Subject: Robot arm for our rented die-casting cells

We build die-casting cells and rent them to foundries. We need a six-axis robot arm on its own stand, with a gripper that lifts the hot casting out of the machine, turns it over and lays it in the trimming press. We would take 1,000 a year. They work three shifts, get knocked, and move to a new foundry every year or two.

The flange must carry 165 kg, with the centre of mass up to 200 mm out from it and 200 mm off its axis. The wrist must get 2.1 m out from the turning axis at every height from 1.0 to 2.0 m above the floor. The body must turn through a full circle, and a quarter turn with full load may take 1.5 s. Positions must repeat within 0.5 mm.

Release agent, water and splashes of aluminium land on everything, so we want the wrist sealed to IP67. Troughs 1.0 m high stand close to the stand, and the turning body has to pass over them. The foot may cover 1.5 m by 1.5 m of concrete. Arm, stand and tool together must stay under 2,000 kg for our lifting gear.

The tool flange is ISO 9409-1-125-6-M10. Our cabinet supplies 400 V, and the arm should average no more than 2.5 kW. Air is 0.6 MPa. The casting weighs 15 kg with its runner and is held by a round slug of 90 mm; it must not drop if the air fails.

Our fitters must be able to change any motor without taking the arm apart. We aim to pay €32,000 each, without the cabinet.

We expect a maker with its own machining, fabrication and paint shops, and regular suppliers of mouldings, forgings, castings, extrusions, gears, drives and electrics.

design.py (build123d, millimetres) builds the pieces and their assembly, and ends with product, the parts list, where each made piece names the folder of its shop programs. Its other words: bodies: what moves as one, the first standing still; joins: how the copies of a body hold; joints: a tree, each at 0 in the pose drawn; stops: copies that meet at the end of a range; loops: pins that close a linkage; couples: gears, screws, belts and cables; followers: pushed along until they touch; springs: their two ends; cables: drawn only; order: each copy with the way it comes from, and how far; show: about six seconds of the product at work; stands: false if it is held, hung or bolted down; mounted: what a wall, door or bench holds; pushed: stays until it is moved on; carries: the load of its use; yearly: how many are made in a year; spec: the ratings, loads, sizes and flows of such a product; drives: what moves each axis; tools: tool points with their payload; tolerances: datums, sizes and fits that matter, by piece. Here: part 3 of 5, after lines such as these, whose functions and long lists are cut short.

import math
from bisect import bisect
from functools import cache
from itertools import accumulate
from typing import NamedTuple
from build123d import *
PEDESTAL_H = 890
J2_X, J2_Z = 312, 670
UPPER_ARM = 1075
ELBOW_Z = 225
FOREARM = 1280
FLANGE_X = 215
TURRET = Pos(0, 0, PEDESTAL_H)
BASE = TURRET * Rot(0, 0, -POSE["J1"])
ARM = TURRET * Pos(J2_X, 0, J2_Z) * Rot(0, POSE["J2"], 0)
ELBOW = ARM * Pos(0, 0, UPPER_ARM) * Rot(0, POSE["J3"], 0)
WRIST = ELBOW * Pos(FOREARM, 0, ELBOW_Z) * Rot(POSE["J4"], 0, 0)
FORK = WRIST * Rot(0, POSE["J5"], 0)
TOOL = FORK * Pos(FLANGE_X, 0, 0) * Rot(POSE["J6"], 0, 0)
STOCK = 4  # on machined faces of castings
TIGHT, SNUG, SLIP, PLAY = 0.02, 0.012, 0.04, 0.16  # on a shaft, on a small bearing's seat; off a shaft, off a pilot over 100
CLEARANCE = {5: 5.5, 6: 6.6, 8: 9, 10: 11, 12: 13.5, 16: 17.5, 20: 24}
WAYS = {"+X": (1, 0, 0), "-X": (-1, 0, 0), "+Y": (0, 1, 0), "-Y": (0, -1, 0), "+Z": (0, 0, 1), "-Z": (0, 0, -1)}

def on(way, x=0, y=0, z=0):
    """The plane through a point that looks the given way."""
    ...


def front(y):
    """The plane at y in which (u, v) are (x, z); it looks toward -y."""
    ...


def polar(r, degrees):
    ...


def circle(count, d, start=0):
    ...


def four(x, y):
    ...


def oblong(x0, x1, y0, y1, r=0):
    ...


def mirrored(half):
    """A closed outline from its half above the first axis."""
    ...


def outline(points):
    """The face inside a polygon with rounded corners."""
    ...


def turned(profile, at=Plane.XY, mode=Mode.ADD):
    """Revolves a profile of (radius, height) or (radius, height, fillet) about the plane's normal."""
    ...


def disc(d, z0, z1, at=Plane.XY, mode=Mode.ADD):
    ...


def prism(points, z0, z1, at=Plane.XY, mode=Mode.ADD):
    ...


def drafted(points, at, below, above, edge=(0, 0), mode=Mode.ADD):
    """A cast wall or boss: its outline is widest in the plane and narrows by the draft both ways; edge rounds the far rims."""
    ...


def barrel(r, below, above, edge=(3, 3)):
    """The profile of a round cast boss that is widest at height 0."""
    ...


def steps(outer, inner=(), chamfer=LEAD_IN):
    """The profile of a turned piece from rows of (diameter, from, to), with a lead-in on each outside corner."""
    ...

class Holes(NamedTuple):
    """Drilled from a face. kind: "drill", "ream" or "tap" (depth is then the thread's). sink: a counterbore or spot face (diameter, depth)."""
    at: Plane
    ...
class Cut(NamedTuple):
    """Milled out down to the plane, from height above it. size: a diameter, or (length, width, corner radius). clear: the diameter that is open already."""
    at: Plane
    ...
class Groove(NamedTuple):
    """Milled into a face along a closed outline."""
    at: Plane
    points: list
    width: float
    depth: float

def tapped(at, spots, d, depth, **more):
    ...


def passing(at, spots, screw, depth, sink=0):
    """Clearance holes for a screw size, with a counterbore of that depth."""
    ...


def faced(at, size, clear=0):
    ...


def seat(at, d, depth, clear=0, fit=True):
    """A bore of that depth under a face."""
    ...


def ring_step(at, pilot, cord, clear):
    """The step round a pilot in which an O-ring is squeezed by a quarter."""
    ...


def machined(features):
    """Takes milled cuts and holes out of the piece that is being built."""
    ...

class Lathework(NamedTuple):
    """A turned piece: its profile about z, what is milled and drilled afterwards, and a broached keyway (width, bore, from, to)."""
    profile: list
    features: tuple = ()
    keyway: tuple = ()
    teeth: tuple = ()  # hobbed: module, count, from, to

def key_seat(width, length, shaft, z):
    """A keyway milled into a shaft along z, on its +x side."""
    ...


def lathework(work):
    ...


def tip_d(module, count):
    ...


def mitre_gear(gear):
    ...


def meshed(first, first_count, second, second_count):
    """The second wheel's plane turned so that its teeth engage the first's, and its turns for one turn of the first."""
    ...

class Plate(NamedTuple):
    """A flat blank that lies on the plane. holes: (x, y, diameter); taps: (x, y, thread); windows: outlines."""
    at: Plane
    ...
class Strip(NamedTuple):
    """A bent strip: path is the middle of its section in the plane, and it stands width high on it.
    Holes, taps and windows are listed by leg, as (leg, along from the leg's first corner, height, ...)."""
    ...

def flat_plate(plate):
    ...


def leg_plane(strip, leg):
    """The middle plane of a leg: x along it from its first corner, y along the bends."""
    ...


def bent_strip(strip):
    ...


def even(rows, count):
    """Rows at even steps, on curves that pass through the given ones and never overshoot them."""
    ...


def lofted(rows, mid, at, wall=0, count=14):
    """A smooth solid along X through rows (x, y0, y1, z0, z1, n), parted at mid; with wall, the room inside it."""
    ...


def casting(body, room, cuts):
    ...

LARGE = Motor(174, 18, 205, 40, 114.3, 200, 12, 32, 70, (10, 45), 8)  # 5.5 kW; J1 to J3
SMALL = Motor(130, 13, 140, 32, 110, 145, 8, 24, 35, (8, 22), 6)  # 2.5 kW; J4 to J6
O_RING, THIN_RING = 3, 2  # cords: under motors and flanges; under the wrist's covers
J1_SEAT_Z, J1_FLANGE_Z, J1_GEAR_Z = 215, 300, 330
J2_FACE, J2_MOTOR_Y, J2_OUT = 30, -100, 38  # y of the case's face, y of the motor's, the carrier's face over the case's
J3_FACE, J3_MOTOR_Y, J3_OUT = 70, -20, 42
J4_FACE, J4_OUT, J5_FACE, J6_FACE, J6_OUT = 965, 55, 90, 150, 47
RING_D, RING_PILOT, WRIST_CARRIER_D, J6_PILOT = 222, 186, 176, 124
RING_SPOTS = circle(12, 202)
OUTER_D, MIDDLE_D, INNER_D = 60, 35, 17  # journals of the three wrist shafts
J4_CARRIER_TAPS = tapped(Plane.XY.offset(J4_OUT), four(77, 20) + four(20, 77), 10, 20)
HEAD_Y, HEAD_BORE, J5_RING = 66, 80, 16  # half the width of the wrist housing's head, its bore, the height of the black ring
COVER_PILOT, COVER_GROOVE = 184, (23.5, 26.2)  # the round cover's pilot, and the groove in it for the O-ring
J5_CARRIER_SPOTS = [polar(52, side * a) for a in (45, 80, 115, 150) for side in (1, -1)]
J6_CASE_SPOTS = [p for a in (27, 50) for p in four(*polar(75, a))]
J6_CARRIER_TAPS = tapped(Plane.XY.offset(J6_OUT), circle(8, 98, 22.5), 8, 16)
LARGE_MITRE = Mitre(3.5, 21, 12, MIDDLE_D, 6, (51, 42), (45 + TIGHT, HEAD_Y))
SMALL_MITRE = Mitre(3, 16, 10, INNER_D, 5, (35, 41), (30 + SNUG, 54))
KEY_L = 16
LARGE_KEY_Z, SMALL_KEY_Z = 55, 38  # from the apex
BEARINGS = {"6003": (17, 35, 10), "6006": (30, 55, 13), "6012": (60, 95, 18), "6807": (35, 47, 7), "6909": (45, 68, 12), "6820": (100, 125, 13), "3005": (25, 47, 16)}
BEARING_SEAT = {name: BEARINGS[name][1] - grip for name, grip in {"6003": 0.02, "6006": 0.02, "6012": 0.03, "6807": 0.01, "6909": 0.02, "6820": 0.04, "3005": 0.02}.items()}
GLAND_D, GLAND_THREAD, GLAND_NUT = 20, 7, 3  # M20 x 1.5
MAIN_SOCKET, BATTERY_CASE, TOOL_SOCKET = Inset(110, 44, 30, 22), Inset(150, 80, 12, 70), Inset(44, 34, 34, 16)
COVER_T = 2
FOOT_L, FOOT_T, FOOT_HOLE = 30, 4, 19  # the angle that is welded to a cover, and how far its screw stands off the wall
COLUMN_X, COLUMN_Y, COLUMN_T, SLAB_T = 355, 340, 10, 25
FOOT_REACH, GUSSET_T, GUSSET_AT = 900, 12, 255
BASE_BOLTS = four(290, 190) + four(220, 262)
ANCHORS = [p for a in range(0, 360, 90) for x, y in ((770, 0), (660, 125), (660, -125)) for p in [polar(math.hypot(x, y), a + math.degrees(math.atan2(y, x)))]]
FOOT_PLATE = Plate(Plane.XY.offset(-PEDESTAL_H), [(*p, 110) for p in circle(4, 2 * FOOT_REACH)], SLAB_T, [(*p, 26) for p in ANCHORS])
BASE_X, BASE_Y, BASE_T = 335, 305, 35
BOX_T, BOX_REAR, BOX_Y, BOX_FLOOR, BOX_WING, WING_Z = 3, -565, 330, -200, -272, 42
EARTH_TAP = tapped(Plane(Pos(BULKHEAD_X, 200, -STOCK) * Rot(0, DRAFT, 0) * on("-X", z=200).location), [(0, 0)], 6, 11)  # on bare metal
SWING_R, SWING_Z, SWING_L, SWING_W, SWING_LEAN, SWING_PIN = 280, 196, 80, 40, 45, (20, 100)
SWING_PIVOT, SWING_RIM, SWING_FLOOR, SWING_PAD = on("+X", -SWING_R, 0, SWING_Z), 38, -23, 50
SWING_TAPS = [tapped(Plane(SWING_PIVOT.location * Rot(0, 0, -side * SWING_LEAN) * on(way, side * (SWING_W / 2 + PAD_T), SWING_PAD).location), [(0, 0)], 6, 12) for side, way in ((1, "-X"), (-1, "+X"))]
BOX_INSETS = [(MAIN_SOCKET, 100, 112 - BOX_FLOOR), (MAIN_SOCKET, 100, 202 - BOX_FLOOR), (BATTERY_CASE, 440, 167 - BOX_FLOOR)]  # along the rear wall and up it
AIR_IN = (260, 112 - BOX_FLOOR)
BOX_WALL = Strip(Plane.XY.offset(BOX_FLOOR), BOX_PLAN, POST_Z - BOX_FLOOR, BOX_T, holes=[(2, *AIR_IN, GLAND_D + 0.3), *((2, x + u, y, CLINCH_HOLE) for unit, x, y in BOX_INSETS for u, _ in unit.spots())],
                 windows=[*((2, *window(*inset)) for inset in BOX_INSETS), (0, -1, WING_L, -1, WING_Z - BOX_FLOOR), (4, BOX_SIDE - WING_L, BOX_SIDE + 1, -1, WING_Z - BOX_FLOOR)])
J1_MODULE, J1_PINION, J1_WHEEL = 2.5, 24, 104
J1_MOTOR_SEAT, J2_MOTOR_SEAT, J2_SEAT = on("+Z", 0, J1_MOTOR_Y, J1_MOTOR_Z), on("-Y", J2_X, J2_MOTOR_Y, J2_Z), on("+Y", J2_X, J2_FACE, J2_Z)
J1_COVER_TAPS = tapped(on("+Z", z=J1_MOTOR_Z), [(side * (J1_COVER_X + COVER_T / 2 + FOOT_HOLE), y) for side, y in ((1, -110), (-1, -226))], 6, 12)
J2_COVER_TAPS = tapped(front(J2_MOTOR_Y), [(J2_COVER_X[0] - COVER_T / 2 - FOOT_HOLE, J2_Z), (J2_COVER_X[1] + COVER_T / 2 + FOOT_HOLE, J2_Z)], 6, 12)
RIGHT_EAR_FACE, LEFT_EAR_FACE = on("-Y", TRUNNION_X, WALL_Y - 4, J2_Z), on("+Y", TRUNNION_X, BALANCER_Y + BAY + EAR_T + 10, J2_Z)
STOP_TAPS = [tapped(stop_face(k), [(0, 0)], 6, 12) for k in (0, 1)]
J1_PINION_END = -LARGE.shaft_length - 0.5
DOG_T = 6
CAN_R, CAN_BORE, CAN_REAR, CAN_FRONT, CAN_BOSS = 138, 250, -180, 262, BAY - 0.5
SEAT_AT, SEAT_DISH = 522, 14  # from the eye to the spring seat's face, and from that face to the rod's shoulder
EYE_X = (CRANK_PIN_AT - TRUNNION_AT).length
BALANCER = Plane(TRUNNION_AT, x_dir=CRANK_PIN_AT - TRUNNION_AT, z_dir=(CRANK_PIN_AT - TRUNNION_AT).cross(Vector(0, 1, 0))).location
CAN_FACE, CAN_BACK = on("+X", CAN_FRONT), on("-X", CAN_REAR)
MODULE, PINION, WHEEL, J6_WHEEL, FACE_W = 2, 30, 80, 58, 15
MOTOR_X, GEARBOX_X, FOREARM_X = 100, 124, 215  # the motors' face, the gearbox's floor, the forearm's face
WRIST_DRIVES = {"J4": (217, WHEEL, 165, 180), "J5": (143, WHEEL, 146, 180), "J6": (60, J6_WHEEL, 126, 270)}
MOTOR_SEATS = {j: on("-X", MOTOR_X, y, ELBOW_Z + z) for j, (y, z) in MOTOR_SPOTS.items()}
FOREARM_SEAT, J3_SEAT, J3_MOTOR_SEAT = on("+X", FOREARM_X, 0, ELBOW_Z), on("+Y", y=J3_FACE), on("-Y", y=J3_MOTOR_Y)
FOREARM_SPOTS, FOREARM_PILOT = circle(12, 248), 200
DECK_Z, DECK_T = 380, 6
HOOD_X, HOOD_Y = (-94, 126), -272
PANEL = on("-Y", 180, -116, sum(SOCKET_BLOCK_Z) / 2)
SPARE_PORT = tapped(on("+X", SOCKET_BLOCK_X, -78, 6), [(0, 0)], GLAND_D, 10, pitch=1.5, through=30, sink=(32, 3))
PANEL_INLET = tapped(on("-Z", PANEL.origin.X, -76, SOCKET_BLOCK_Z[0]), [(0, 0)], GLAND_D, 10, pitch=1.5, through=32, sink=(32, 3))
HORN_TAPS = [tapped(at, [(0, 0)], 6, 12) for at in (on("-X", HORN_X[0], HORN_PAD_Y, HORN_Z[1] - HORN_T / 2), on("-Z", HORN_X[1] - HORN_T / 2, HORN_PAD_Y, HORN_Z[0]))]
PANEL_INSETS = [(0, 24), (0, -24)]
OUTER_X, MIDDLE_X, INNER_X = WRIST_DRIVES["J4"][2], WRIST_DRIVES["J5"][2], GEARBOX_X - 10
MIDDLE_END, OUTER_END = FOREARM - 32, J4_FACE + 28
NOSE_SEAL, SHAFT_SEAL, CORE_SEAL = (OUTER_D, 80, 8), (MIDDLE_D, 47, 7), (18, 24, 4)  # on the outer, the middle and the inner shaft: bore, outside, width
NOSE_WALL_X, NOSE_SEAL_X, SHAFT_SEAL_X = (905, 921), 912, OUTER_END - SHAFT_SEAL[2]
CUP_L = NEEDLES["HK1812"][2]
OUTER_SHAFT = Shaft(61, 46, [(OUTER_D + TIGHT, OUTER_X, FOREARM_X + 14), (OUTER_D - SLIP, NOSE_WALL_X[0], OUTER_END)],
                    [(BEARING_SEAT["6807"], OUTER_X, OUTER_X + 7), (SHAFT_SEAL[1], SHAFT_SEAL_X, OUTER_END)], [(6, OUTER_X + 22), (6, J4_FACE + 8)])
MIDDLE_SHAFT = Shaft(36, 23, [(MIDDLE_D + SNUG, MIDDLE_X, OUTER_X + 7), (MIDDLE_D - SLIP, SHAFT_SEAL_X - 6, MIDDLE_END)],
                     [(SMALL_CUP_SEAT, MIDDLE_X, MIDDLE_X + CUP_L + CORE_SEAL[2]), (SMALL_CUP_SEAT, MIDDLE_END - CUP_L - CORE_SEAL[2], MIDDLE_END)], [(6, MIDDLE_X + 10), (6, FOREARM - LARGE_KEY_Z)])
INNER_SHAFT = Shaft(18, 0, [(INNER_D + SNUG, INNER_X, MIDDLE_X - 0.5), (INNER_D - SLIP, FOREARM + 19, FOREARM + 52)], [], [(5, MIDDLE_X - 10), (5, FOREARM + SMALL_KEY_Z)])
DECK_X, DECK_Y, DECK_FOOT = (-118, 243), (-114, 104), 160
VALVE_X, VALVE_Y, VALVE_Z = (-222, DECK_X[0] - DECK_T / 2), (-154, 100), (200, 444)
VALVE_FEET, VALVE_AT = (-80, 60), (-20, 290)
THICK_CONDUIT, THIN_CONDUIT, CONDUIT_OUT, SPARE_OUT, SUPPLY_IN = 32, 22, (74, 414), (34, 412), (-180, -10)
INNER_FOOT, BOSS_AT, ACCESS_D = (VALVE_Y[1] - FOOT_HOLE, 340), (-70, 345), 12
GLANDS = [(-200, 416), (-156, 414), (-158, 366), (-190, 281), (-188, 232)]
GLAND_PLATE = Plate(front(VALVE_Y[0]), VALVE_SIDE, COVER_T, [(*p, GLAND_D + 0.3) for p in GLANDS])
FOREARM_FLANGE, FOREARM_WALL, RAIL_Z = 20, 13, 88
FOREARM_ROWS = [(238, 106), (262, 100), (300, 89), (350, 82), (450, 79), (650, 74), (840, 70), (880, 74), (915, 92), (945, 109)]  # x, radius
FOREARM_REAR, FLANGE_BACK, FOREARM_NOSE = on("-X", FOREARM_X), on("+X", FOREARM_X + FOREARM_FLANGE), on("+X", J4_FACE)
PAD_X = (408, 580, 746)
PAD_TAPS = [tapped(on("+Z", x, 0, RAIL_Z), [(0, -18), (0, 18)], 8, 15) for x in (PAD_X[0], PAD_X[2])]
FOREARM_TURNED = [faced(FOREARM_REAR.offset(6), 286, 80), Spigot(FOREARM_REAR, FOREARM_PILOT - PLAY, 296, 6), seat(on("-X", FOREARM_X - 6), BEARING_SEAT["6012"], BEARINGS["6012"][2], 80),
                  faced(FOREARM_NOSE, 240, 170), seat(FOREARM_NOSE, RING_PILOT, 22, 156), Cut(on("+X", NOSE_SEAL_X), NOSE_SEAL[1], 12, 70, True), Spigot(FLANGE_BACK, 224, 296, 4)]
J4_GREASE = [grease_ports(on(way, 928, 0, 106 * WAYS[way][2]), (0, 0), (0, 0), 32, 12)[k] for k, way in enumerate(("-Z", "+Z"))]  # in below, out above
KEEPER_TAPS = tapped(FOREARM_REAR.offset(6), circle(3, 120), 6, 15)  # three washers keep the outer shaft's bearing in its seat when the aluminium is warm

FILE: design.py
FOREARM_CUTS = [*(faced(on("+Z", x, 0, RAIL_Z), (76, 96, 11)) for x in PAD_X), *PAD_TAPS,
                passing(FOREARM_REAR, FOREARM_SPOTS, 12, FOREARM_FLANGE), tapped(FOREARM_NOSE, RING_SPOTS, 8, 19), KEEPER_TAPS, *J4_GREASE]


def flared(rows, at):
    """A solid of revolution whose outline runs smoothly through rows of (x, radius)."""
    points = [Vector(x, r) for x, r in even(rows, 30)]
    ends = [points[-1], Vector(points[-1].X, 0), Vector(points[0].X, 0), points[0]]
    return at * Solid.revolve(Face(Wire([Edge.make_spline(points), *(Edge.make_line(a, b) for a, b in zip(ends, ends[1:]))])), 360, Axis.X)


@cache
def forearm_body():
    with BuildPart() as body:
        add(flared(FOREARM_ROWS, Plane.XY))
        turned([(0, FOREARM_X - 6 - STOCK), (FOREARM_PILOT / 2 + STOCK, FOREARM_X - 6 - STOCK), (FOREARM_PILOT / 2 + STOCK, FOREARM_X - STOCK), (140, FOREARM_X - STOCK),
                (140, FOREARM_X + FOREARM_FLANGE + 2, 3), (109, FOREARM_X + FOREARM_FLANGE + 2, 3), (104, 242), (0, 242)], on("+X"))
        turned([(0, 942), (107, 942), (RING_D / 2, 948, 6), (RING_D / 2, J4_FACE + STOCK), (0, J4_FACE + STOCK)], on("+X"))
        for x in PAD_X:
            drafted(oblong(x - 26, x + 26, -34, 34, 10), Plane.XY.offset(55), 0, RAIL_Z + STOCK - 55)
    return body.part


@cache
def forearm_room():
    with BuildPart() as room:
        add(flared([(x, r - FOREARM_WALL - 5 * (x > 900)) for x, r in [(234, 101), (262, 99), *FOREARM_ROWS[2:-1], (944, 106)]], Plane.XY))
        turned(oblong(NOSE_SEAL[1] / 2 - STOCK, RING_D / 2, *NOSE_WALL_X), on("+X"), Mode.SUBTRACT)  # the wall that closes the grease room of J4
        disc(82, FOREARM_X - 70, 260, on("+X"))
        disc(176, 943, J4_FACE + 70, on("+X"))
    return room.part


def make_forearm():
    return casting(forearm_body(), forearm_room(), FOREARM_TURNED + FOREARM_CUTS)


RAIL_T = 6
RAIL_CLIPS, RAIL_CLIP_Y, BRACKET_CLIP_Y = (PAD_X[0] + 24, PAD_X[2] + 22, 862), -82, 88
RAIL = Plate(Plane.XY.offset(RAIL_Z), [(372, -98, 12), (902, -98, 12), (902, -48, 8), (800, -40, 30), (780, 34, 10), (372, 34, 10)], RAIL_T,
             [(h.at.origin.X, y, CLEARANCE[8]) for h in PAD_TAPS for _, y in h.spots], [(x, RAIL_CLIP_Y, 6) for x in RAIL_CLIPS])
CONDUIT_BRACKET = Plate(Plane.XY, oblong(-21, 21, -38, 128, 4), DOG_T, [(*p, CLEARANCE[8]) for p in PAD_TAPS[0].spots], [(0, BRACKET_CLIP_Y, 6)])


def make_conduit_rail():
    return flat_plate(RAIL)


def make_conduit_bracket():
    return flat_plate(CONDUIT_BRACKET)


# ================================================================ wrist; the origin is its centre, y the axis of J5
WRIST_X = J4_FACE + J4_OUT - FOREARM
WRIST_FLANGE, WRIST_GRIP, NOSE_X, NECK_PAD = 24, 18, 54, (-172, 60)
WRIST_SEAT, HEAD_TOP, HEAD_BOTTOM, NOSE = on("-X", WRIST_X), on("+Y", y=HEAD_Y), on("-Y", y=-HEAD_Y), on("+X", NOSE_X)
NECK_AT = Plane((0, 0, 0), x_dir=(1, 0, 0), z_dir=(0, 1, 0))
NECK_ROWS = [(WRIST_X + 20, -67, 67, -67, 67, 2), (-205, -66, 66, -65, 65, 2.2), (-165, -64, 64, -64, 64, 2.6), (-135, -53, 53, -63, 63, 3), (-90, -50, 50, -62, 62, 3.5), (-20, -50, 50, -61, 61, 4)]
SLEEVE_FLANGE, SLEEVE_PILOT, SUPPORT_PILOT = 104, 88, 68
SUPPORT_SPOTS, NOSE_SPOTS = circle(6, 84, 30), [(-36, 0), (36, 0)]
NECK_TAPS = [tapped(on(way + "Z", NECK_PAD[0], 0, float(way + "1") * NECK_PAD[1]), [(0, 0)], 6, 11) for way in "+-"]
WRIST_HOLES = passing(WRIST_SEAT, J4_CARRIER_TAPS.spots, 10, WRIST_GRIP)
# the wrist's grease goes in at the neck, through all three pairs of mitre gears and the side case, and out on top of the fork
WRIST_INLET = tapped(on("-Y", -128, -63), [(0, 0)], 6, 8, through=24, sink=(20, 3))
WRIST_CUTS = [faced(WRIST_SEAT.offset(3), 220, 80), seat(WRIST_SEAT.offset(3), WRIST_CARRIER_D, 3, 80), seat(WRIST_SEAT, SLEEVE_FLANGE + 1, 6, 80, False), seat(WRIST_SEAT, SLEEVE_PILOT, 50, 80),
              WRIST_HOLES, faced(HEAD_TOP, 146, 54), seat(HEAD_TOP, HEAD_BORE, HEAD_Y + 40, 54), tapped(HEAD_TOP, J5_CARRIER_SPOTS, 10, 21),
              faced(HEAD_BOTTOM, 146, 54), seat(HEAD_BOTTOM, SUPPORT_PILOT, 27, 54), tapped(HEAD_BOTTOM, SUPPORT_SPOTS, 6, 12),
              Cut(NOSE, (94, 96, 11), 14), seat(NOSE, BEARING_SEAT["6006"], 28), ring_step(NOSE, BEARINGS["6006"][1], THIN_RING, 54), tapped(NOSE, NOSE_SPOTS, 6, 9),
              *(Cut(on(way, WRIST_X + WRIST_GRIP + 14, *(68.5 * v for v in WAYS[way][1:])), (28, 84, 10), 33) for way in ("+Y", "-Y", "+Z", "-Z")),  # seats for the screw heads
              *(f for h in NECK_TAPS for f in (Cut(h.at, (50, 80, 5), 8), h)), WRIST_INLET]


@cache
def wrist_body():
    with BuildPart() as body:
        add(lofted(NECK_ROWS, 0, NECK_AT, count=12))
        turned([(0, WRIST_X - 3 - STOCK), (100, WRIST_X - 3 - STOCK), (100, WRIST_X + WRIST_FLANGE, 6), (72, WRIST_X + WRIST_FLANGE + 2, 4), (69, WRIST_X + WRIST_FLANGE + 14, 3), (0, WRIST_X + WRIST_FLANGE + 14)], on("+X"))
        turned(barrel(66, HEAD_Y + STOCK, HEAD_Y + STOCK), on("+Y"))
    return body.part


@cache
def wrist_room():
    with BuildPart() as room:
        disc(82, WRIST_X - 60, -20, on("+X"))
        turned(barrel(30, HEAD_Y + 40, HEAD_Y + 40), on("+Y"))
    return room.part


def make_wrist_housing():
    return casting(wrist_body(), wrist_room(), WRIST_CUTS)


SLEEVE_L = -WRIST_X - LARGE_MITRE.collar[1]
BEARING_SLEEVE = Lathework(steps([(SLEEVE_FLANGE, 0, 6), (SLEEVE_PILOT - SLIP, 6, 46), (79, 46, SLEEVE_L)], [(60, 0, SLEEVE_L - 24), (BEARING_SEAT["6909"], SLEEVE_L - 24, SLEEVE_L)]))
SUPPORT_HUB = Lathework(steps([(SUPPORT_PILOT - SLIP, -25, 0), (BEARINGS["6820"][0] + TIGHT, 0, 16), (106, 16, 19)], [(BEARING_SEAT["6006"], -25, -12), (48, -12, 19)]), [passing(Plane.XY.offset(19), SUPPORT_SPOTS, 6, 19, 7)])
NOSE_CAP_T = 5
NOSE_CAP = Plate(Plane.XY, oblong(-45, 45, -31, 31, 24), NOSE_CAP_T)
NOSE_CAP_CUTS = [seat(on("-Z"), 48, 1.5, 0, False), passing(Plane.XY.offset(NOSE_CAP_T), NOSE_SPOTS, 6, NOSE_CAP_T)]


def make_bearing_sleeve():
    return lathework(BEARING_SLEEVE)


def make_support_hub():
    return lathework(SUPPORT_HUB)


def make_nose_cap():
    return casting(flat_plate(NOSE_CAP), [], NOSE_CAP_CUTS)


def make_large_mitre_gear():
    return mitre_gear(LARGE_MITRE)


def make_small_mitre_gear():
    return mitre_gear(SMALL_MITRE)


SIDE_TEETH = 27  # three like wheels carry the drive of J6 round J5
SIDE_STEP = MODULE * SIDE_TEETH
CHEEK_Y, CASE_Y, CASE_R, SIDE_COVER_T, SIDE_RIM_T = 68, -108, 80, 21, 10
J5_SEAT, J6_SEAT, CASE_FACE, CROSS_FACE = on("+Y", y=J5_FACE), on("+X", J6_FACE), front(CASE_Y), on("-Y", 2 * SIDE_STEP, CASE_Y)
CASE_TAPS = tapped(CASE_FACE, mirrored([(-51, 52), (46, 66), (131, 47)]), 6, 14, through=16)
CASE_DOWELS, CASE_DOWEL = [(70, 60), (100, -54)], (8, 16)  # reamed through the cover, they keep its bearings in line with the fork's
SIDE_SEAL = mirrored([(-66.5, 88.5, 66), (144.5, 27.5, 36)])  # the middle of its groove
# along J5: half the width of the nose, and the radius of its front corners
FORK_ROWS = [(CASE_Y - STOCK, 62, 28), (-72, 73, 20), (-36, 81, 10), (0, 84, 7), (36, 83, 7), (68, 79, 9), (J5_FACE + STOCK, 71, 12)]
THROAT = [(66, 0, 24), (100, 48, 40), (196, 135), (-140, 135)]  # half of what the neck sweeps through
THROAT_BLEND, FORK_EDGE = 30, 9
WRIST_OUTLET = tapped(on("+Y", 131, J5_FACE + STOCK), [(0, 0)], 10, 10, pitch=1, through=68, sink=(20, 2))
FORK_CUTS = [faced(J5_SEAT, 230, 170), seat(J5_SEAT, RING_PILOT, J5_FACE - CHEEK_Y + 1, 170), tapped(J5_SEAT, RING_SPOTS, 8, 15, through=18), WRIST_OUTLET,
             faced(CASE_FACE.shift_origin((36, CASE_Y, 0)), (260, 184, 11)), seat(CASE_FACE, 127, 22, 110, False),
             Cut(front(CASE_Y + 22).shift_origin((1.5 * SIDE_STEP, CASE_Y + 22, 0)), (SIDE_STEP + 66, 68, 33), 22), seat(CASE_FACE, BEARING_SEAT["6820"], 41, 110),
             seat(CROSS_FACE, 54, 96, 42, False), seat(CROSS_FACE, BEARING_SEAT["6006"], 67, 54), CASE_TAPS, Holes(CASE_FACE, CASE_DOWELS, CASE_DOWEL[0], 9, "ream", through=10),
             faced(J6_SEAT.shift_origin((J6_FACE, -10, 0)), (232, 196, 11)), seat(J6_SEAT, J6_PILOT, 7, 44), seat(J6_SEAT, 56, 34, 44, False), tapped(J6_SEAT, J6_CASE_SPOTS, 10, 18)]


def fork_plan(nose, corner, inset=0, stock=STOCK):
    """The outline of the fork across J5: round behind, with straight sides to the nose."""
    front_x, r = J6_FACE + stock - inset, CASE_R - inset
    return mirrored([(-r, r * math.tan(math.radians(45) + math.atan2(r - nose, front_x) / 2), r - 1), (front_x, nose - inset, corner)])


@cache
def fork_body():
    with BuildPart() as throat:
        prism(THROAT + [(x, -z, *r) for x, z, *r in THROAT[:0:-1]], -CHEEK_Y, CHEEK_Y, front(0))
        fillet([e for e in throat.edges() if abs(e.center().Y) > CHEEK_Y - 1 and e.center().X > 0 and abs(e.center().Z) < 130], THROAT_BLEND)
    with BuildPart() as body:
        add(Solid.make_loft([front(y) * outline(fork_plan(nose, corner, max(-CHEEK_Y - y, 0) / 36)).outer_wire() for y, nose, corner in FORK_ROWS]))
        fillet(body.faces().sort_by(Axis.Y)[-1].edges(), 5)
        add(throat.part, mode=Mode.SUBTRACT)
        fillet([e for e in body.edges(Select.NEW)], FORK_EDGE)
        turned([(0, CHEEK_Y), (RING_D / 2 + 1, CHEEK_Y, 11), (RING_D / 2 + 0.5, J5_FACE + STOCK), (0, J5_FACE + STOCK)], on("+Y"))
        disc(138, -CHEEK_Y, CHEEK_Y, on("+Y"), Mode.SUBTRACT)  # room for the wrist housing's head
    return body.part


@cache
def fork_rooms():
    with BuildPart() as cheeks:
        disc(RING_PILOT - 2 * STOCK, CHEEK_Y - 12, J5_FACE + 30, on("+Y"))
        disc(118, CASE_Y - 30, CHEEK_Y, on("+Y"))
    with BuildPart() as nose:  # round the second pair of small mitre gears
        turned([(0, CASE_Y - 30), (23, CASE_Y - 30), (23, 50, 14), (0, 50)], on("+Y", 2 * SIDE_STEP))
        disc(48, 2 * SIDE_STEP + 6, J6_FACE + 40, on("+X"))
    return [cheeks.part, nose.part]


def make_wrist_fork():
    return casting(fork_body(), fork_rooms(), FORK_CUTS)


SIDE_WHEEL_BORE, SIDE_WHEEL_Y = 15, -90
SIDE_WHEEL = Lathework(steps([(tip_d(MODULE, SIDE_TEETH), 0, 16), (30, 16, 18), (BEARINGS["3005"][0] + SNUG, 18, 34)], [(SIDE_WHEEL_BORE, 0, 34)]), keyway=(5, SIDE_WHEEL_BORE, 0, 34), teeth=(MODULE, SIDE_TEETH, 0, 16))
SIDE_KEY_Z = 104


def stub_shaft(fit):
    """From a small mitre gear to a side wheel, in the mitre gear's frame."""
    return Lathework(steps([(INNER_D + TIGHT, 22, SMALL_MITRE.hub[1]), (22, SMALL_MITRE.hub[1], -SIDE_WHEEL_Y), (SIDE_WHEEL_BORE + fit, -SIDE_WHEEL_Y, 120)]),
                     [key_seat(5, KEY_L, INNER_D, SMALL_KEY_Z), key_seat(5, KEY_L, SIDE_WHEEL_BORE, SIDE_KEY_Z)])


CENTRE_SHAFT, CROSS_SHAFT = stub_shaft(-SLIP), stub_shaft(TIGHT)
SIDE_COVER_CUTS = [faced(on("-Z", 35), (256, 184, 11)), *(f for k in range(3) for at in [on("-Z", k * SIDE_STEP)] for f in (seat(at, BEARING_SEAT["3005"], 16), seat(at, 40, 17, 0, False))),
                   Groove(on("-Z"), SIDE_SEAL, 3, 0.75 * THIN_RING), Holes(Plane.XY.offset(SIDE_RIM_T), CASE_DOWELS, CASE_DOWEL[0], SIDE_RIM_T, "ream"),
                   passing(Plane.XY.offset(SIDE_RIM_T), CASE_TAPS.spots, 6, SIDE_RIM_T, 2)]
ROUND_COVER_GRIP, ROUND_LEAD_IN = 7, 3  # a lead-in of 20 degrees takes the round cover over its O-ring
ROUND_COVER_DOME = [(RING_D / 2 - 0.5, 13, 3), (100, 14, 2), (97, 32, 10), (0, 33)]
ROUND_COVER_BORE = [(COVER_PILOT / 2 + ROUND_LEAD_IN * math.tan(math.radians(20)), 0), (COVER_PILOT / 2, ROUND_LEAD_IN), (COVER_PILOT / 2, 16), (88, 16)]
ROUND_COVER_HOLES = Holes(Plane.XY.offset(32), RING_SPOTS[1::2], CLEARANCE[8], 32, sink=(16, 32 - ROUND_COVER_GRIP))
FLANGE_T = FLANGE_X - J6_FACE - J6_OUT
FLANGE_SPOTS = circle(6, 125)  # ISO 9409-1-125-6-M10
TOOL_FLANGE = Lathework(steps([(160, -FLANGE_T, 0)], [(70, -FLANGE_T, 4 - FLANGE_T), (50, 4 - FLANGE_T, -8), (80, -8, 0)]),
                        [passing(Plane.XY, J6_CARRIER_TAPS.spots, 8, FLANGE_T, 9), tapped(Plane.XY, FLANGE_SPOTS, 10, FLANGE_T, through=FLANGE_T), Holes(Plane.XY, [(0, 62.5)], 10, FLANGE_T, "ream")])


def make_side_wheel():
    return lathework(SIDE_WHEEL)


def make_centre_shaft():
    return lathework(CENTRE_SHAFT)


def make_cross_shaft():
    return lathework(CROSS_SHAFT)


@cache
def side_cover_body():
    with BuildPart() as body:
        drafted(fork_plan(*FORK_ROWS[0][1:], 1, 1), Plane.XY.offset(-STOCK), 0, SIDE_RIM_T + STOCK, (0, 4))
        drafted(oblong(-35, 2 * SIDE_STEP + 35, -35, 35, 32), Plane.XY.offset(4), 0, SIDE_COVER_T - 4, (0, 8))  # over the three bearings
    return body.part


def make_side_cover():
    return casting(side_cover_body(), [], SIDE_COVER_CUTS)


def make_side_seal():
    path = outline(SIDE_SEAL).outer_wire()
    with BuildPart() as ring:
        sweep(Face(Wire.make_circle(THIN_RING / 2, Plane(path @ 0, z_dir=path % 0))), path)
    return ring.part


@cache
def round_cover_body():
    with BuildPart() as body:
        turned([(0, -STOCK), (RING_D / 2, -STOCK), *ROUND_COVER_DOME])
    return body.part


@cache
def round_cover_room():
    with BuildPart() as room:
        turned([(0, -24), (89, -24), (90, -STOCK), (89, 25, 6), (0, 25)])
    return room.part


def make_round_cover():
    with BuildPart() as cover:
        add(round_cover_body())
        add(round_cover_room(), mode=Mode.SUBTRACT)
        turned([(0, -STOCK), (RING_D, -STOCK), (RING_D, 0), *ROUND_COVER_BORE, (0, 16)], mode=Mode.SUBTRACT)
        machined([ROUND_COVER_HOLES])
    return cover.part


def make_tool_flange():
    return lathework(TOOL_FLANGE)


# ================================================================ tool; x runs out of the flange, y is up
ADAPTER_T, BEAM_W, BEAM_H, BEAM_WALL, BEAM_END, END_T = 16, 80, 100, 6, 495, 15
ADAPTER = Lathework(steps([(80 - SLIP, -6, 0), (160, 0, ADAPTER_T)], [(40, -6, ADAPTER_T)], 1), [passing(Plane.XY.offset(ADAPTER_T), FLANGE_SPOTS, 10, ADAPTER_T), Holes(Plane.XY.offset(ADAPTER_T), [(0, 62.5)], 10, ADAPTER_T, "ream")])
SENSOR_X, GUARD_SPOTS = (332, 370), [(105, -16), (160, -16)]
BEAM_TAPS = [tapped(at, spots, 6, BEAM_WALL, through=BEAM_WALL) for at, spots in ((on("+Z", z=BEAM_W / 2), [(x, 0) for x in SENSOR_X]), (on("+Y", y=BEAM_H / 2), GUARD_SPOTS))]
BEAM_EYES = [Holes(on(way, 420, 14, WAYS[way][2] * BEAM_W / 2), [(0, 0)], 25, BEAM_WALL) for way in ("+Z", "-Z")]  # for a sling
HOSE_EYE_Y = 72
END_PLATE = Plate(on("+X", BEAM_END), mirrored([(-BEAM_H / 2, 46), (98, 46, 20)]), END_T, [(HOSE_EYE_Y, 0, 28)])

# the gripper's bracket: a foot that is bolted to a pad under the beam, an upright, and two ribs
BEAM_PAD_T, BRACKET_T, BRACKET_RIB_T, BRACKET_X, BRACKET_W, RIB_Z = 15, 12, 10, (378, 525), 144, 41
BRACKET_BOLTS = [*((x, z) for x in (396, 430) for z in (-59, -20, 20, 59)), (488, -59), (488, 59)]
BEAM_PAD = Plate(on("-Y", y=-BEAM_H / 2), oblong(BRACKET_X[0] - 18, BRACKET_X[1], -BRACKET_W / 2 - 3, BRACKET_W / 2 + 3, 10), BEAM_PAD_T, taps=[(*p, 8) for p in BRACKET_BOLTS])
BRACKET_FOOT = Plate(BEAM_PAD.at.offset(BEAM_PAD_T), oblong(*BRACKET_X, -BRACKET_W / 2, BRACKET_W / 2, 5), BRACKET_T, [(*p, CLEARANCE[8]) for p in BRACKET_BOLTS])
BRACKET_Y, UPRIGHT_X = -BEAM_H / 2 - BEAM_PAD_T - BRACKET_T, BRACKET_X[1] - END_T
GRIPPER_Y, GRIPPER_L, GRIPPER_SPOTS = -138, 108, four(30, 24)
BRACKET_UPRIGHT = Plate(on("+X", UPRIGHT_X), [(BRACKET_Y, -62), (BRACKET_Y, 62), (GRIPPER_Y - 58, 62, 14), (GRIPPER_Y - 58, -62, 14)], END_T, [(GRIPPER_Y + y, z, CLEARANCE[8]) for y, z in GRIPPER_SPOTS])
BRACKET_RIB = Plate(Plane.XY.offset(-BRACKET_RIB_T / 2), [(0, 0), (-68, 0), (-68, -10), (-10, -114), (0, -114)], BRACKET_RIB_T)

GRIPPER_AT = on("+X", BRACKET_X[1], GRIPPER_Y)
GRIPPER_TAPS = tapped(on("-Z"), GRIPPER_SPOTS, 8, 18)
CYLINDER_D, GRIPPER_HEAD, AIR_PORTS = 108, (98, 180, 56), (16, 38)  # the head: high, wide, long
JAW_V, JAW_H, JAW_HALF, JAW_STROKE = 56, 16, 15, 12
JAW_TAPS = tapped(Plane.XY.offset(JAW_H), [(-13, 9), (13, 9)], 8, 15)
BISCUIT_D, BISCUIT_AT = 90, 52  # the slug that the fingers hold, out from the jaws
# each finger has a vee of 120 degrees, so that the shot can't tip; at 2,000 N a jaw, its flanks hold the shot's 45 N m about the beam twice over
FINGER_W, FINGER_L, FINGER_SOLE, FINGER_LIP, FINGER_EDGE = 68, 96, 48, -20, 10
VEE_X = BISCUIT_D / 2 / math.sin(math.radians(60)) - JAW_V
VEE_HALF = (VEE_X - FINGER_LIP) * math.tan(math.radians(60))
FINGER_OUTLINE = [(FINGER_LIP, 0), (26, 0, 12), (30, FINGER_L, 36), (FINGER_LIP, FINGER_L), (FINGER_LIP, BISCUIT_AT + VEE_HALF), (VEE_X, BISCUIT_AT, 9), (FINGER_LIP, BISCUIT_AT - VEE_HALF)]
FINGER_CUTS = [passing(on("+Y", y=FINGER_L), [(x, z) for z, x in JAW_TAPS.spots], 8, FINGER_L, FINGER_L - FINGER_SOLE)]

# the plate over the beam stands on two legs; slots in its edges take straps and sensors
SENSOR_PLATE_X, SENSOR_PLATE_L, SENSOR_T, SENSOR_DROP, SENSOR_W, LEG_H = 258, 162, 4, 100, 130, 78
LEGS, EDGE_SLOTS = [x - SENSOR_PLATE_X for x in SENSOR_X], (56, 98)
SENSOR_PLATE = Strip(on("+X", SENSOR_PLATE_X), [(-14, BEAM_W / 2 + SENSOR_T / 2), (SENSOR_DROP - 14, BEAM_W / 2 + SENSOR_T / 2), (SENSOR_DROP - 14, BEAM_W / 2 + SENSOR_T / 2 - SENSOR_W)], SENSOR_PLATE_L, SENSOR_T,
                     holes=[*((0, 14, x, CLEARANCE[6]) for x in LEGS), *((1, across, x, 9) for across in (26, SENSOR_W - 16) for x in (16, SENSOR_PLATE_L - 16))],
                     cutouts=[*((0, oblong(-12, LEG_H, a, b, 5)) for a, b in ((-12, LEGS[0] - 11), (LEGS[0] + 11, LEGS[1] - 11), (LEGS[1] + 11, SENSOR_PLATE_L + 12))),
                              *((1, oblong(a, b, x - 7, x + 7, 6.5)) for x in EDGE_SLOTS for a, b in ((14, 46), (SENSOR_W - 30, SENSOR_W + 12))),
                              *((1, [(SENSOR_W - 9, edge - way), (SENSOR_W + 1, edge - way), (SENSOR_W + 1, edge + 9 * way)]) for edge, way in ((0, 1), (SENSOR_PLATE_L, -1)))])
# the conduit's arm: a dog-leg on the beam, with its end turned up for the gland; it is cut from a strip whose far edge lies at GUARD_EDGE
GUARD_T, GUARD_X, GUARD_EDGE, GUARD_W, GUARD_TAB, GUARD_RISE = 5, (186, 4), -132, 182, 60, 84
GUARD_L, GUARD_Y, CONDUIT_THREAD = GUARD_X[0] - GUARD_X[1], BEAM_H / 2 + GUARD_T / 2, 40
CONDUIT_ARM = Strip(Plane.XY.offset(GUARD_EDGE), [(GUARD_X[0], GUARD_Y), (GUARD_X[1], GUARD_Y), (GUARD_X[1], GUARD_Y + GUARD_RISE)], GUARD_W, GUARD_T,
                    holes=[*((0, GUARD_X[0] - x, -z - GUARD_EDGE, CLEARANCE[6]) for x, z in GUARD_SPOTS), (1, GUARD_RISE - GUARD_TAB / 2, GUARD_TAB / 2, CONDUIT_THREAD + 0.3)],
                    cutouts=[(0, [(-1, -1), (GUARD_L - 26, -1, 0), (GUARD_L - 98, GUARD_W - 56, 16), (-1, GUARD_W - 56)]),
                             (0, [(GUARD_L - 74, GUARD_W + 1), (GUARD_L - 16, GUARD_TAB, 8), (GUARD_L + GUARD_T, GUARD_TAB), (GUARD_L + GUARD_T, GUARD_W + 1)]),
                             (1, oblong(-GUARD_T, GUARD_RISE + 1, GUARD_TAB, GUARD_W + 1)),
                             *((1, [(GUARD_RISE - 15, edge - way), (GUARD_RISE + 1, edge - way), (GUARD_RISE + 1, edge + 15 * way)]) for edge, way in ((0, 1), (GUARD_TAB, -1)))])
CONDUIT_GLAND = on("-X", GUARD_X[1] - GUARD_T / 2, GUARD_Y + GUARD_RISE - GUARD_TAB / 2, GUARD_EDGE + GUARD_TAB / 2)
CONDUIT_GLAND_L, CONDUIT_THREAD_L = 20, 13


def make_tool_adapter():
    return lathework(ADAPTER)


def make_tool_beam():
    with BuildPart() as beam:
        prism(oblong(-BEAM_H / 2, BEAM_H / 2, -BEAM_W / 2, BEAM_W / 2, 2 * BEAM_WALL), ADAPTER_T, BEAM_END, on("+X"))
        prism(oblong(BEAM_WALL - BEAM_H / 2, BEAM_H / 2 - BEAM_WALL, BEAM_WALL - BEAM_W / 2, BEAM_W / 2 - BEAM_WALL, BEAM_WALL), 0, BEAM_END, on("+X"), Mode.SUBTRACT)
        machined(BEAM_TAPS + BEAM_EYES)
    return beam.part


def make_tool_end_plate():
    return flat_plate(END_PLATE)


def make_sensor_plate():
    return bent_strip(SENSOR_PLATE)


def make_conduit_arm():
    return bent_strip(CONDUIT_ARM)


def make_conduit_gland():
    with BuildPart() as gland:
        turned([(0, -CONDUIT_THREAD_L), (CONDUIT_THREAD / 2, -CONDUIT_THREAD_L), (CONDUIT_THREAD / 2, 4), (22, 4), (22, CONDUIT_GLAND_L, 4), (0, CONDUIT_GLAND_L)])
        prism(circle(6, 53), 0, 8)
        disc(THICK_CONDUIT, -CONDUIT_THREAD_L, CONDUIT_GLAND_L, mode=Mode.SUBTRACT)
    return gland.part


def make_beam_pad():
    return flat_plate(BEAM_PAD)


def make_bracket_foot():
    return flat_plate(BRACKET_FOOT)


def make_bracket_upright():
    return flat_plate(BRACKET_UPRIGHT)


def make_bracket_rib():
    return flat_plate(BRACKET_RIB)


def make_gripper_body():
    """A round cylinder behind the head in which the jaws slide."""
    high, wide, long = GRIPPER_HEAD
    reach = JAW_V + JAW_HALF + JAW_STROKE
    with BuildPart() as body:
        prism(oblong(-high / 2, high / 2, -wide / 2, wide / 2, 30), GRIPPER_L - long, GRIPPER_L)
        fillet(body.faces().sort_by(Axis.Z)[0].edges(), 16)
        fillet(body.faces().sort_by(Axis.Z)[-1].edges(), 5)
        turned([(0, 0), (CYLINDER_D / 2, 0, 4), (CYLINDER_D / 2, GRIPPER_L - 24, 12), (0, GRIPPER_L - 24)])
        prism(oblong(-16.05, 16.05, -reach, reach), GRIPPER_L - 24.05, GRIPPER_L - 11.95, mode=Mode.SUBTRACT)
        prism(oblong(-10.05, 10.05, -reach, reach), GRIPPER_L - 12, GRIPPER_L, mode=Mode.SUBTRACT)
        for z in AIR_PORTS:
            disc(15, 0, CYLINDER_D / 2 + 12, on("+X", z=z))
        machined([GRIPPER_TAPS])
    return body.part


def make_gripper_jaw():
    with BuildPart() as jaw:
        prism(oblong(-16, 16, -JAW_HALF, JAW_HALF), -24, -12)
        prism(oblong(-10, 10, -JAW_HALF, JAW_HALF), -12, 0.5)
        prism(oblong(-FINGER_W / 2 + 3, FINGER_W / 2 - 3, -18, 24, 10), 0.5, JAW_H)
        machined([JAW_TAPS])
    return jaw.part


def make_finger():
    with BuildPart() as finger:
        prism(FINGER_OUTLINE, -FINGER_W / 2, FINGER_W / 2)
        fillet([e for e in finger.edges() if abs(e.center().Z) > FINGER_W / 2 - 1], FINGER_EDGE)
        machined(FINGER_CUTS)
    return finger.part


WORK_AT, WORK_H, WORK_R, WORK_BORE, FINS, FIN_PITCH, RUNNER_D = (-6, -318, -88), 216, 160, 272, 8, 23, 54


def make_shot():
    """The die casting that the tool holds: biscuit, runner, and a finned housing with its side bosses, overflows and vent; z is up, the origin in the biscuit."""
    top, wall = Plane(WORK_AT), WORK_BORE / 2 + 8
    levels, gate_z = [-26 - FIN_PITCH * k for k in range(FINS)], WORK_AT[2] - 0.62 * WORK_H
    with BuildPart() as shot:
        turned([(0, -50), (BISCUIT_D / 2, -50, 8), (BISCUIT_D / 2, 30, 3), (0, 30)])
        with BuildLine() as runner:
            FilletPolyline((0, 0, -40), (0, 0, gate_z), (0, WORK_AT[1] + wall - 6, gate_z), radius=70)
        sweep(Face(Wire.make_circle(RUNNER_D / 2, Plane.XY.offset(-40))), runner.line)
        fins = [p for z in levels for p in ((wall, z), (WORK_R, z - 2), (WORK_R, z - 8), (wall, z - 10))]
        turned([(0, 0), (WORK_R - 4, 0), (WORK_R - 4, -12), (wall, -14), *fins, (wall, 14 - WORK_H), (WORK_R - 4, 12 - WORK_H), (WORK_R - 4, -WORK_H), (0, -WORK_H)], top)
        fed, opposite = (Plane(top.location * Rot(0, 0, angle)) for angle in (112, -86))
        prism(oblong(120, WORK_R + 10, -40, 40, 12), 10 - WORK_H, -10, fed)  # the finned boss beside the runner
        for z in levels:
            prism(oblong(120, WORK_R + 26, -54, 54, 14), z - 8.5, z - 1.5, fed)
        drafted(oblong(120, WORK_R + 26, -48, 48, 16), opposite.offset(-WORK_H / 2), WORK_H / 2 - 4, WORK_H / 2 - 4, (6, 6))  # the plain boss, and the vent that leaves it
        disc(9, WORK_R, WORK_R + 100, Plane(opposite.location * on("+X", z=-130).location))
        prism([(WORK_R + 70, -146, 8), (WORK_R + 74, -112, 8), (WORK_R + 200, -78, 20), (WORK_R + 310, -92, 20), (WORK_R + 316, -168, 20), (WORK_R + 190, -184, 20)], -3, 3, Plane(opposite.location * front(0).location))
        for z in (-7, 7 - WORK_H):  # overflows round both rims, joined by thin vents
            for angle in range(15, 360, 45):
                at = Plane(top.location * Rot(0, 0, angle) * Pos(0, 0, z))
                prism(oblong(wall, WORK_R + 10, -11, 11), -3, 3, at)
                drafted(oblong(WORK_R + 4, WORK_R + 26, -22, 22, 10), at, 9, 9, (4, 4))
            for start, span in ((-30, 90), (195, 45)):
                revolve(top.location * Rot(0, 0, start) * Face(Wire.make_circle(3.5, on("-Y", WORK_R + 16, 0, z))), Axis(WORK_AT, (0, 0, 1)), span)
        disc(WORK_BORE, -WORK_H, 0, top, Mode.SUBTRACT)
    return shot.part


# ================================================================ where things stand
def placed(frame, plane, x=0, y=0, z=0):
    """A plane of a link, shifted along its own axes, in the robot's frame."""
    return Plane(frame * plane.location * Pos(x, y, z))


def clocked(plane, x_dir):
    return Plane(plane.origin, x_dir=x_dir, z_dir=plane.z_dir)


def spotted(frame, holes, z=0):
    return [placed(frame, holes.at, *spot, z) for spot in holes.spots]


FOREARM_AT = ELBOW * Pos(0, 0, ELBOW_Z)
SIZE = {"J1": LARGE, "J2": LARGE, "J3": LARGE, "J4": SMALL, "J5": SMALL, "J6": SMALL}
MOTOR_LINK = {"J1": "turret", "J2": "turret", "J3": "elbow", "J4": "elbow", "J5": "elbow", "J6": "elbow"}
MOTOR_AT = {"J1": placed(TURRET, clocked(J1_MOTOR_SEAT, WAYS["-X"])), "J2": placed(TURRET, clocked(J2_MOTOR_SEAT, WAYS["-Z"])), "J3": placed(ELBOW, clocked(J3_MOTOR_SEAT, WAYS["-Z"])),
            **{j: placed(ELBOW, clocked(at, (0, *polar(1, WRIST_DRIVES[j][3])))) for j, at in MOTOR_SEATS.items()}}
CASE_AT = {"J1": placed(TURRET, Plane.XY, z=J1_FLANGE_Z), "J2": placed(TURRET, J2_SEAT), "J3": placed(ELBOW, J3_SEAT),
           "J4": placed(FOREARM_AT, FOREARM_NOSE), "J5": placed(FORK, J5_SEAT), "J6": placed(FORK, J6_SEAT)}
CARRIER_AT = {"J1": placed(BASE, Plane.XY, z=J1_FLANGE_Z), "J2": placed(ARM, on("+Y", y=J2_FACE)), "J3": placed(ARM, on("+Y", 0, J3_FACE, UPPER_ARM)),
              "J4": placed(WRIST, on("+X", J4_FACE - FOREARM)), "J5": placed(WRIST, J5_SEAT), "J6": placed(TOOL, on("+X", J6_FACE - FLANGE_X))}

# the gear trains, tooth in gap; each ratio is the turns of a wheel for one turn of the wheel before it
CENTRE_GEAR_AT, SHAFTS = placed(TURRET, Plane.XY, z=J1_GEAR_Z), placed(FOREARM_AT, on("+X"))
ROTOR_AT, ROTOR_RATIO = dict(MOTOR_AT), {}
ROTOR_AT["J1"], ROTOR_RATIO["J1"] = meshed(CENTRE_GEAR_AT, J1_WHEEL, MOTOR_AT["J1"], J1_PINION)
for joint, (_, teeth, *_) in WRIST_DRIVES.items():
    ROTOR_AT[joint], ROTOR_RATIO[joint] = meshed(SHAFTS, teeth, MOTOR_AT[joint], PINION)
J6_ARM_MITRE = SHAFTS.offset(FOREARM)
J5_ARM_MITRE = J6_ARM_MITRE.reverse()
J5_MITRE, J5_MITRE_RATIO = meshed(J5_ARM_MITRE, LARGE_MITRE.count, placed(WRIST, on("+Y")), LARGE_MITRE.count)
CENTRE_MITRE, CENTRE_RATIO = meshed(J6_ARM_MITRE, SMALL_MITRE.count, placed(WRIST, front(0)), SMALL_MITRE.count)
IDLER_AT, SIDE_RATIO = meshed(CENTRE_MITRE, SIDE_TEETH, placed(FORK, front(0), SIDE_STEP), SIDE_TEETH)
CROSS_MITRE, _ = meshed(IDLER_AT, SIDE_TEETH, placed(FORK, front(0), 2 * SIDE_STEP), SIDE_TEETH)
J6_MITRE, J6_MITRE_RATIO = meshed(CROSS_MITRE, SMALL_MITRE.count, placed(FORK, on("+X", 2 * SIDE_STEP)), SMALL_MITRE.count)
SIDE_AXES = [CENTRE_MITRE, IDLER_AT, CROSS_MITRE]

SEAT_PLANE, FRONT_PLANE = placed(BALANCER, on("+X", EYE_X - SEAT_AT)), placed(BALANCER, CAN_FACE)
EYE_AT = placed(BALANCER, front(0), EYE_X)
EAR_FACES = [placed(TURRET, ear) for ear in (RIGHT_EAR_FACE, LEFT_EAR_FACE)]
HAND = placed(TOOL, GRIPPER_AT)
JAWS = [Plane(HAND.location * Rot(0, 0, turn) * Pos(0, JAW_V, GRIPPER_L)) for turn in (0, 180)]
SHOT_AT = Plane(HAND.offset(GRIPPER_L + JAW_H + BISCUIT_AT).origin, x_dir=HAND.z_dir, z_dir=HAND.x_dir)
PANEL_AT, VALVE_PLANE = placed(ELBOW, PANEL), placed(ELBOW, on("-X", DECK_X[0] - DECK_T / 2, *VALVE_AT))
BRACKETS = [placed(FOREARM_AT, taps.at, z=RAIL_T) for taps in PAD_TAPS]
BOX_INSET_AT = [placed(BASE, leg_plane(BOX_WALL, 2), x, y, BOX_T / 2) for _, x, y in BOX_INSETS]
GLAND_AT = [placed(ELBOW, GLAND_PLATE.at, *p, COVER_T) for p in GLANDS] + [placed(ELBOW, on("-Z", *SUPPLY_IN, VALVE_Z[0] - COVER_T / 2))]
PORT_AT = [spotted(ELBOW, port, -port.sink[1])[0] for port in (SPARE_PORT, PANEL_INLET)]
AIR_INLET_AT, EARTH_AT = placed(BASE, leg_plane(BOX_WALL, 2), *AIR_IN, BOX_T / 2), placed(BASE, EARTH_TAP.at)
GROMMET_AT = [placed(ELBOW, on("+X", VALVE_X[1] - 2, *p)) for p in (CONDUIT_OUT, SPARE_OUT)]
HOOD_BOSS_AT = placed(ELBOW, on("-X", HOOD_X[0] - COVER_T, *BOSS_AT))
SWING_AT = Plane(BASE * SWING_PIVOT.location * Rot(0, 0, -SWING_LEAN))
RING_SUNK, THIN_SUNK = -0.375 * O_RING, -0.375 * THIN_RING


class Copy(NamedTuple):
    body: str
    at: Plane


def copies(body, planes):
    return [Copy(body, at) for at in planes]


def keyed(body, shaft_at, seats):
    return copies(body, [placed(shaft_at.location, cut.at) for cut in seats])


def feet(frame, taps, centre):
    """Cover feet on a pair of threads, each with its leg toward the centre."""
    return [placed(frame, clocked(placed(Location(), taps.at, x, y), (math.copysign(1, x - centre), 0, 0)), -FOOT_HOLE) for x, y in taps.spots]


# pieces that come more than once, or that are bought, with the body that carries each copy
COPIES = {
    "Column half": copies("floor", [Plane(BASE * Rot(0, 0, turn)) for turn in (0, 180)]),
    "Gusset": copies("floor", [Plane(BASE * Rot(0, 0, 90 * k) * Pos((COLUMN_X, COLUMN_Y)[k % 2], side * GUSSET_AT, SLAB_T - PEDESTAL_H)) for k in range(4) for side in (1, -1)]),
    "Anchor": copies("floor", [placed(BASE, FOOT_PLATE.at, *p, SLAB_T) for p in ANCHORS]),
    "Base shim": copies("floor", [placed(BASE, Plane.XY, *p) for p in BASE_BOLTS]),
    "Base washer": copies("floor", [placed(BASE, Plane.XY, *p, BASE_T) for p in BASE_BOLTS]),
    "Main socket": copies("floor", BOX_INSET_AT[:2]),
    "Tool socket": copies("elbow", [placed(ELBOW, PANEL, *p, BOX_T) for p in PANEL_INSETS]),
    "Cover foot": copies("turret", feet(TURRET, J1_COVER_TAPS, 0) + feet(TURRET, J2_COVER_TAPS, J2_X))
                  + copies("elbow", [placed(ELBOW, clocked(on("-X", VALVE_X[1], y, VALVE_Z[0] - COVER_T / 2), WAYS["-Z"])) for y in VALVE_FEET]
                           + [placed(ELBOW, clocked(on("-X", VALVE_X[1], VALVE_Y[1], INNER_FOOT[1]), WAYS["-Y"]))]),
    "Clinch nut": copies("floor", [placed(at.location, Plane.XY, *p, -BOX_T).reverse() for at, (unit, _, _) in zip(BOX_INSET_AT, BOX_INSETS) for p in unit.spots()])
                  + copies("elbow", [placed(ELBOW, PANEL, x + u, y).reverse() for x, y in PANEL_INSETS for u, _ in TOOL_SOCKET.spots()]),
    "Cover dowel": copies("fork", [placed(FORK, CASE_FACE, *p, -9) for p in CASE_DOWELS]),
    "Stop pad": copies("turret", [placed(TURRET, taps.at) for taps in STOP_TAPS]) + copies("wrist", [placed(WRIST, taps.at) for taps in NECK_TAPS])
                + copies("floor", [placed(BASE, taps.at) for taps in SWING_TAPS]) + copies("elbow", [placed(ELBOW, taps.at) for taps in HORN_TAPS]),
    "Trunnion pin": copies("turret", EAR_FACES),
    "Pivot bearing": copies("balancer", [placed(BALANCER, on(way), z=CAN_BOSS - 22) for way in ("-Y", "+Y")]) + copies("rod", [EYE_AT.offset(z) for z in (0.5, -20.5)]),
    "Shaft bearing": copies("middle shaft", [SHAFTS.offset(x) for x in (MIDDLE_X, MIDDLE_END - CUP_L)]),
    "Inner shaft seal": copies("middle shaft", [SHAFTS.offset(MIDDLE_X + CUP_L + CORE_SEAL[2]).reverse(), SHAFTS.offset(MIDDLE_END - CUP_L - CORE_SEAL[2])]),
    "Large end washer": [Copy("J1 rotor", ROTOR_AT["J1"].offset(J1_PINION_END - 3))],
    "Small end washer": [Copy(j + " rotor", ROTOR_AT[j].offset(-SMALL.shaft_length - 3.5)) for j in WRIST_DRIVES] + copies("elbow", spotted(FOREARM_AT, KEEPER_TAPS)),
    "Large key": keyed("outer shaft", SHAFTS, OUTER_SHAFT.key_seats()) + keyed("middle shaft", SHAFTS, MIDDLE_SHAFT.key_seats()),
    "Small key": keyed("inner shaft", SHAFTS, INNER_SHAFT.key_seats()) + keyed("centre shaft", CENTRE_MITRE, CENTRE_SHAFT.features) + keyed("cross shaft", CROSS_MITRE, CROSS_SHAFT.features),
    "Large mitre gear": [Copy("J5 mitre", J5_ARM_MITRE), Copy("J5 input", J5_MITRE)],
    "Small mitre gear": [Copy("J6 mitre", J6_ARM_MITRE), Copy("centre shaft", CENTRE_MITRE), Copy("cross shaft", CROSS_MITRE), Copy("J6 input", J6_MITRE)],
    "Side wheel": [Copy(body, at.offset(-SIDE_WHEEL_Y)) for body, at in zip(("side wheel", "idler", "cross shaft"), SIDE_AXES)],
    "Blind grommet": copies("elbow", [placed(ELBOW, on("-X", VALVE_X[0], *p)) for p in (INNER_FOOT, BOSS_AT)]),
    "Gland": copies("elbow", GLAND_AT[4:] + PORT_AT[1:]),
    "Stopped gland": copies("elbow", GLAND_AT[:4] + PORT_AT[:1]),
    "Gland nut": copies("elbow", [at.offset(-COVER_T - GLAND_NUT) for at in GLAND_AT]) + [Copy("floor", AIR_INLET_AT.offset(-BOX_T - GLAND_NUT))],
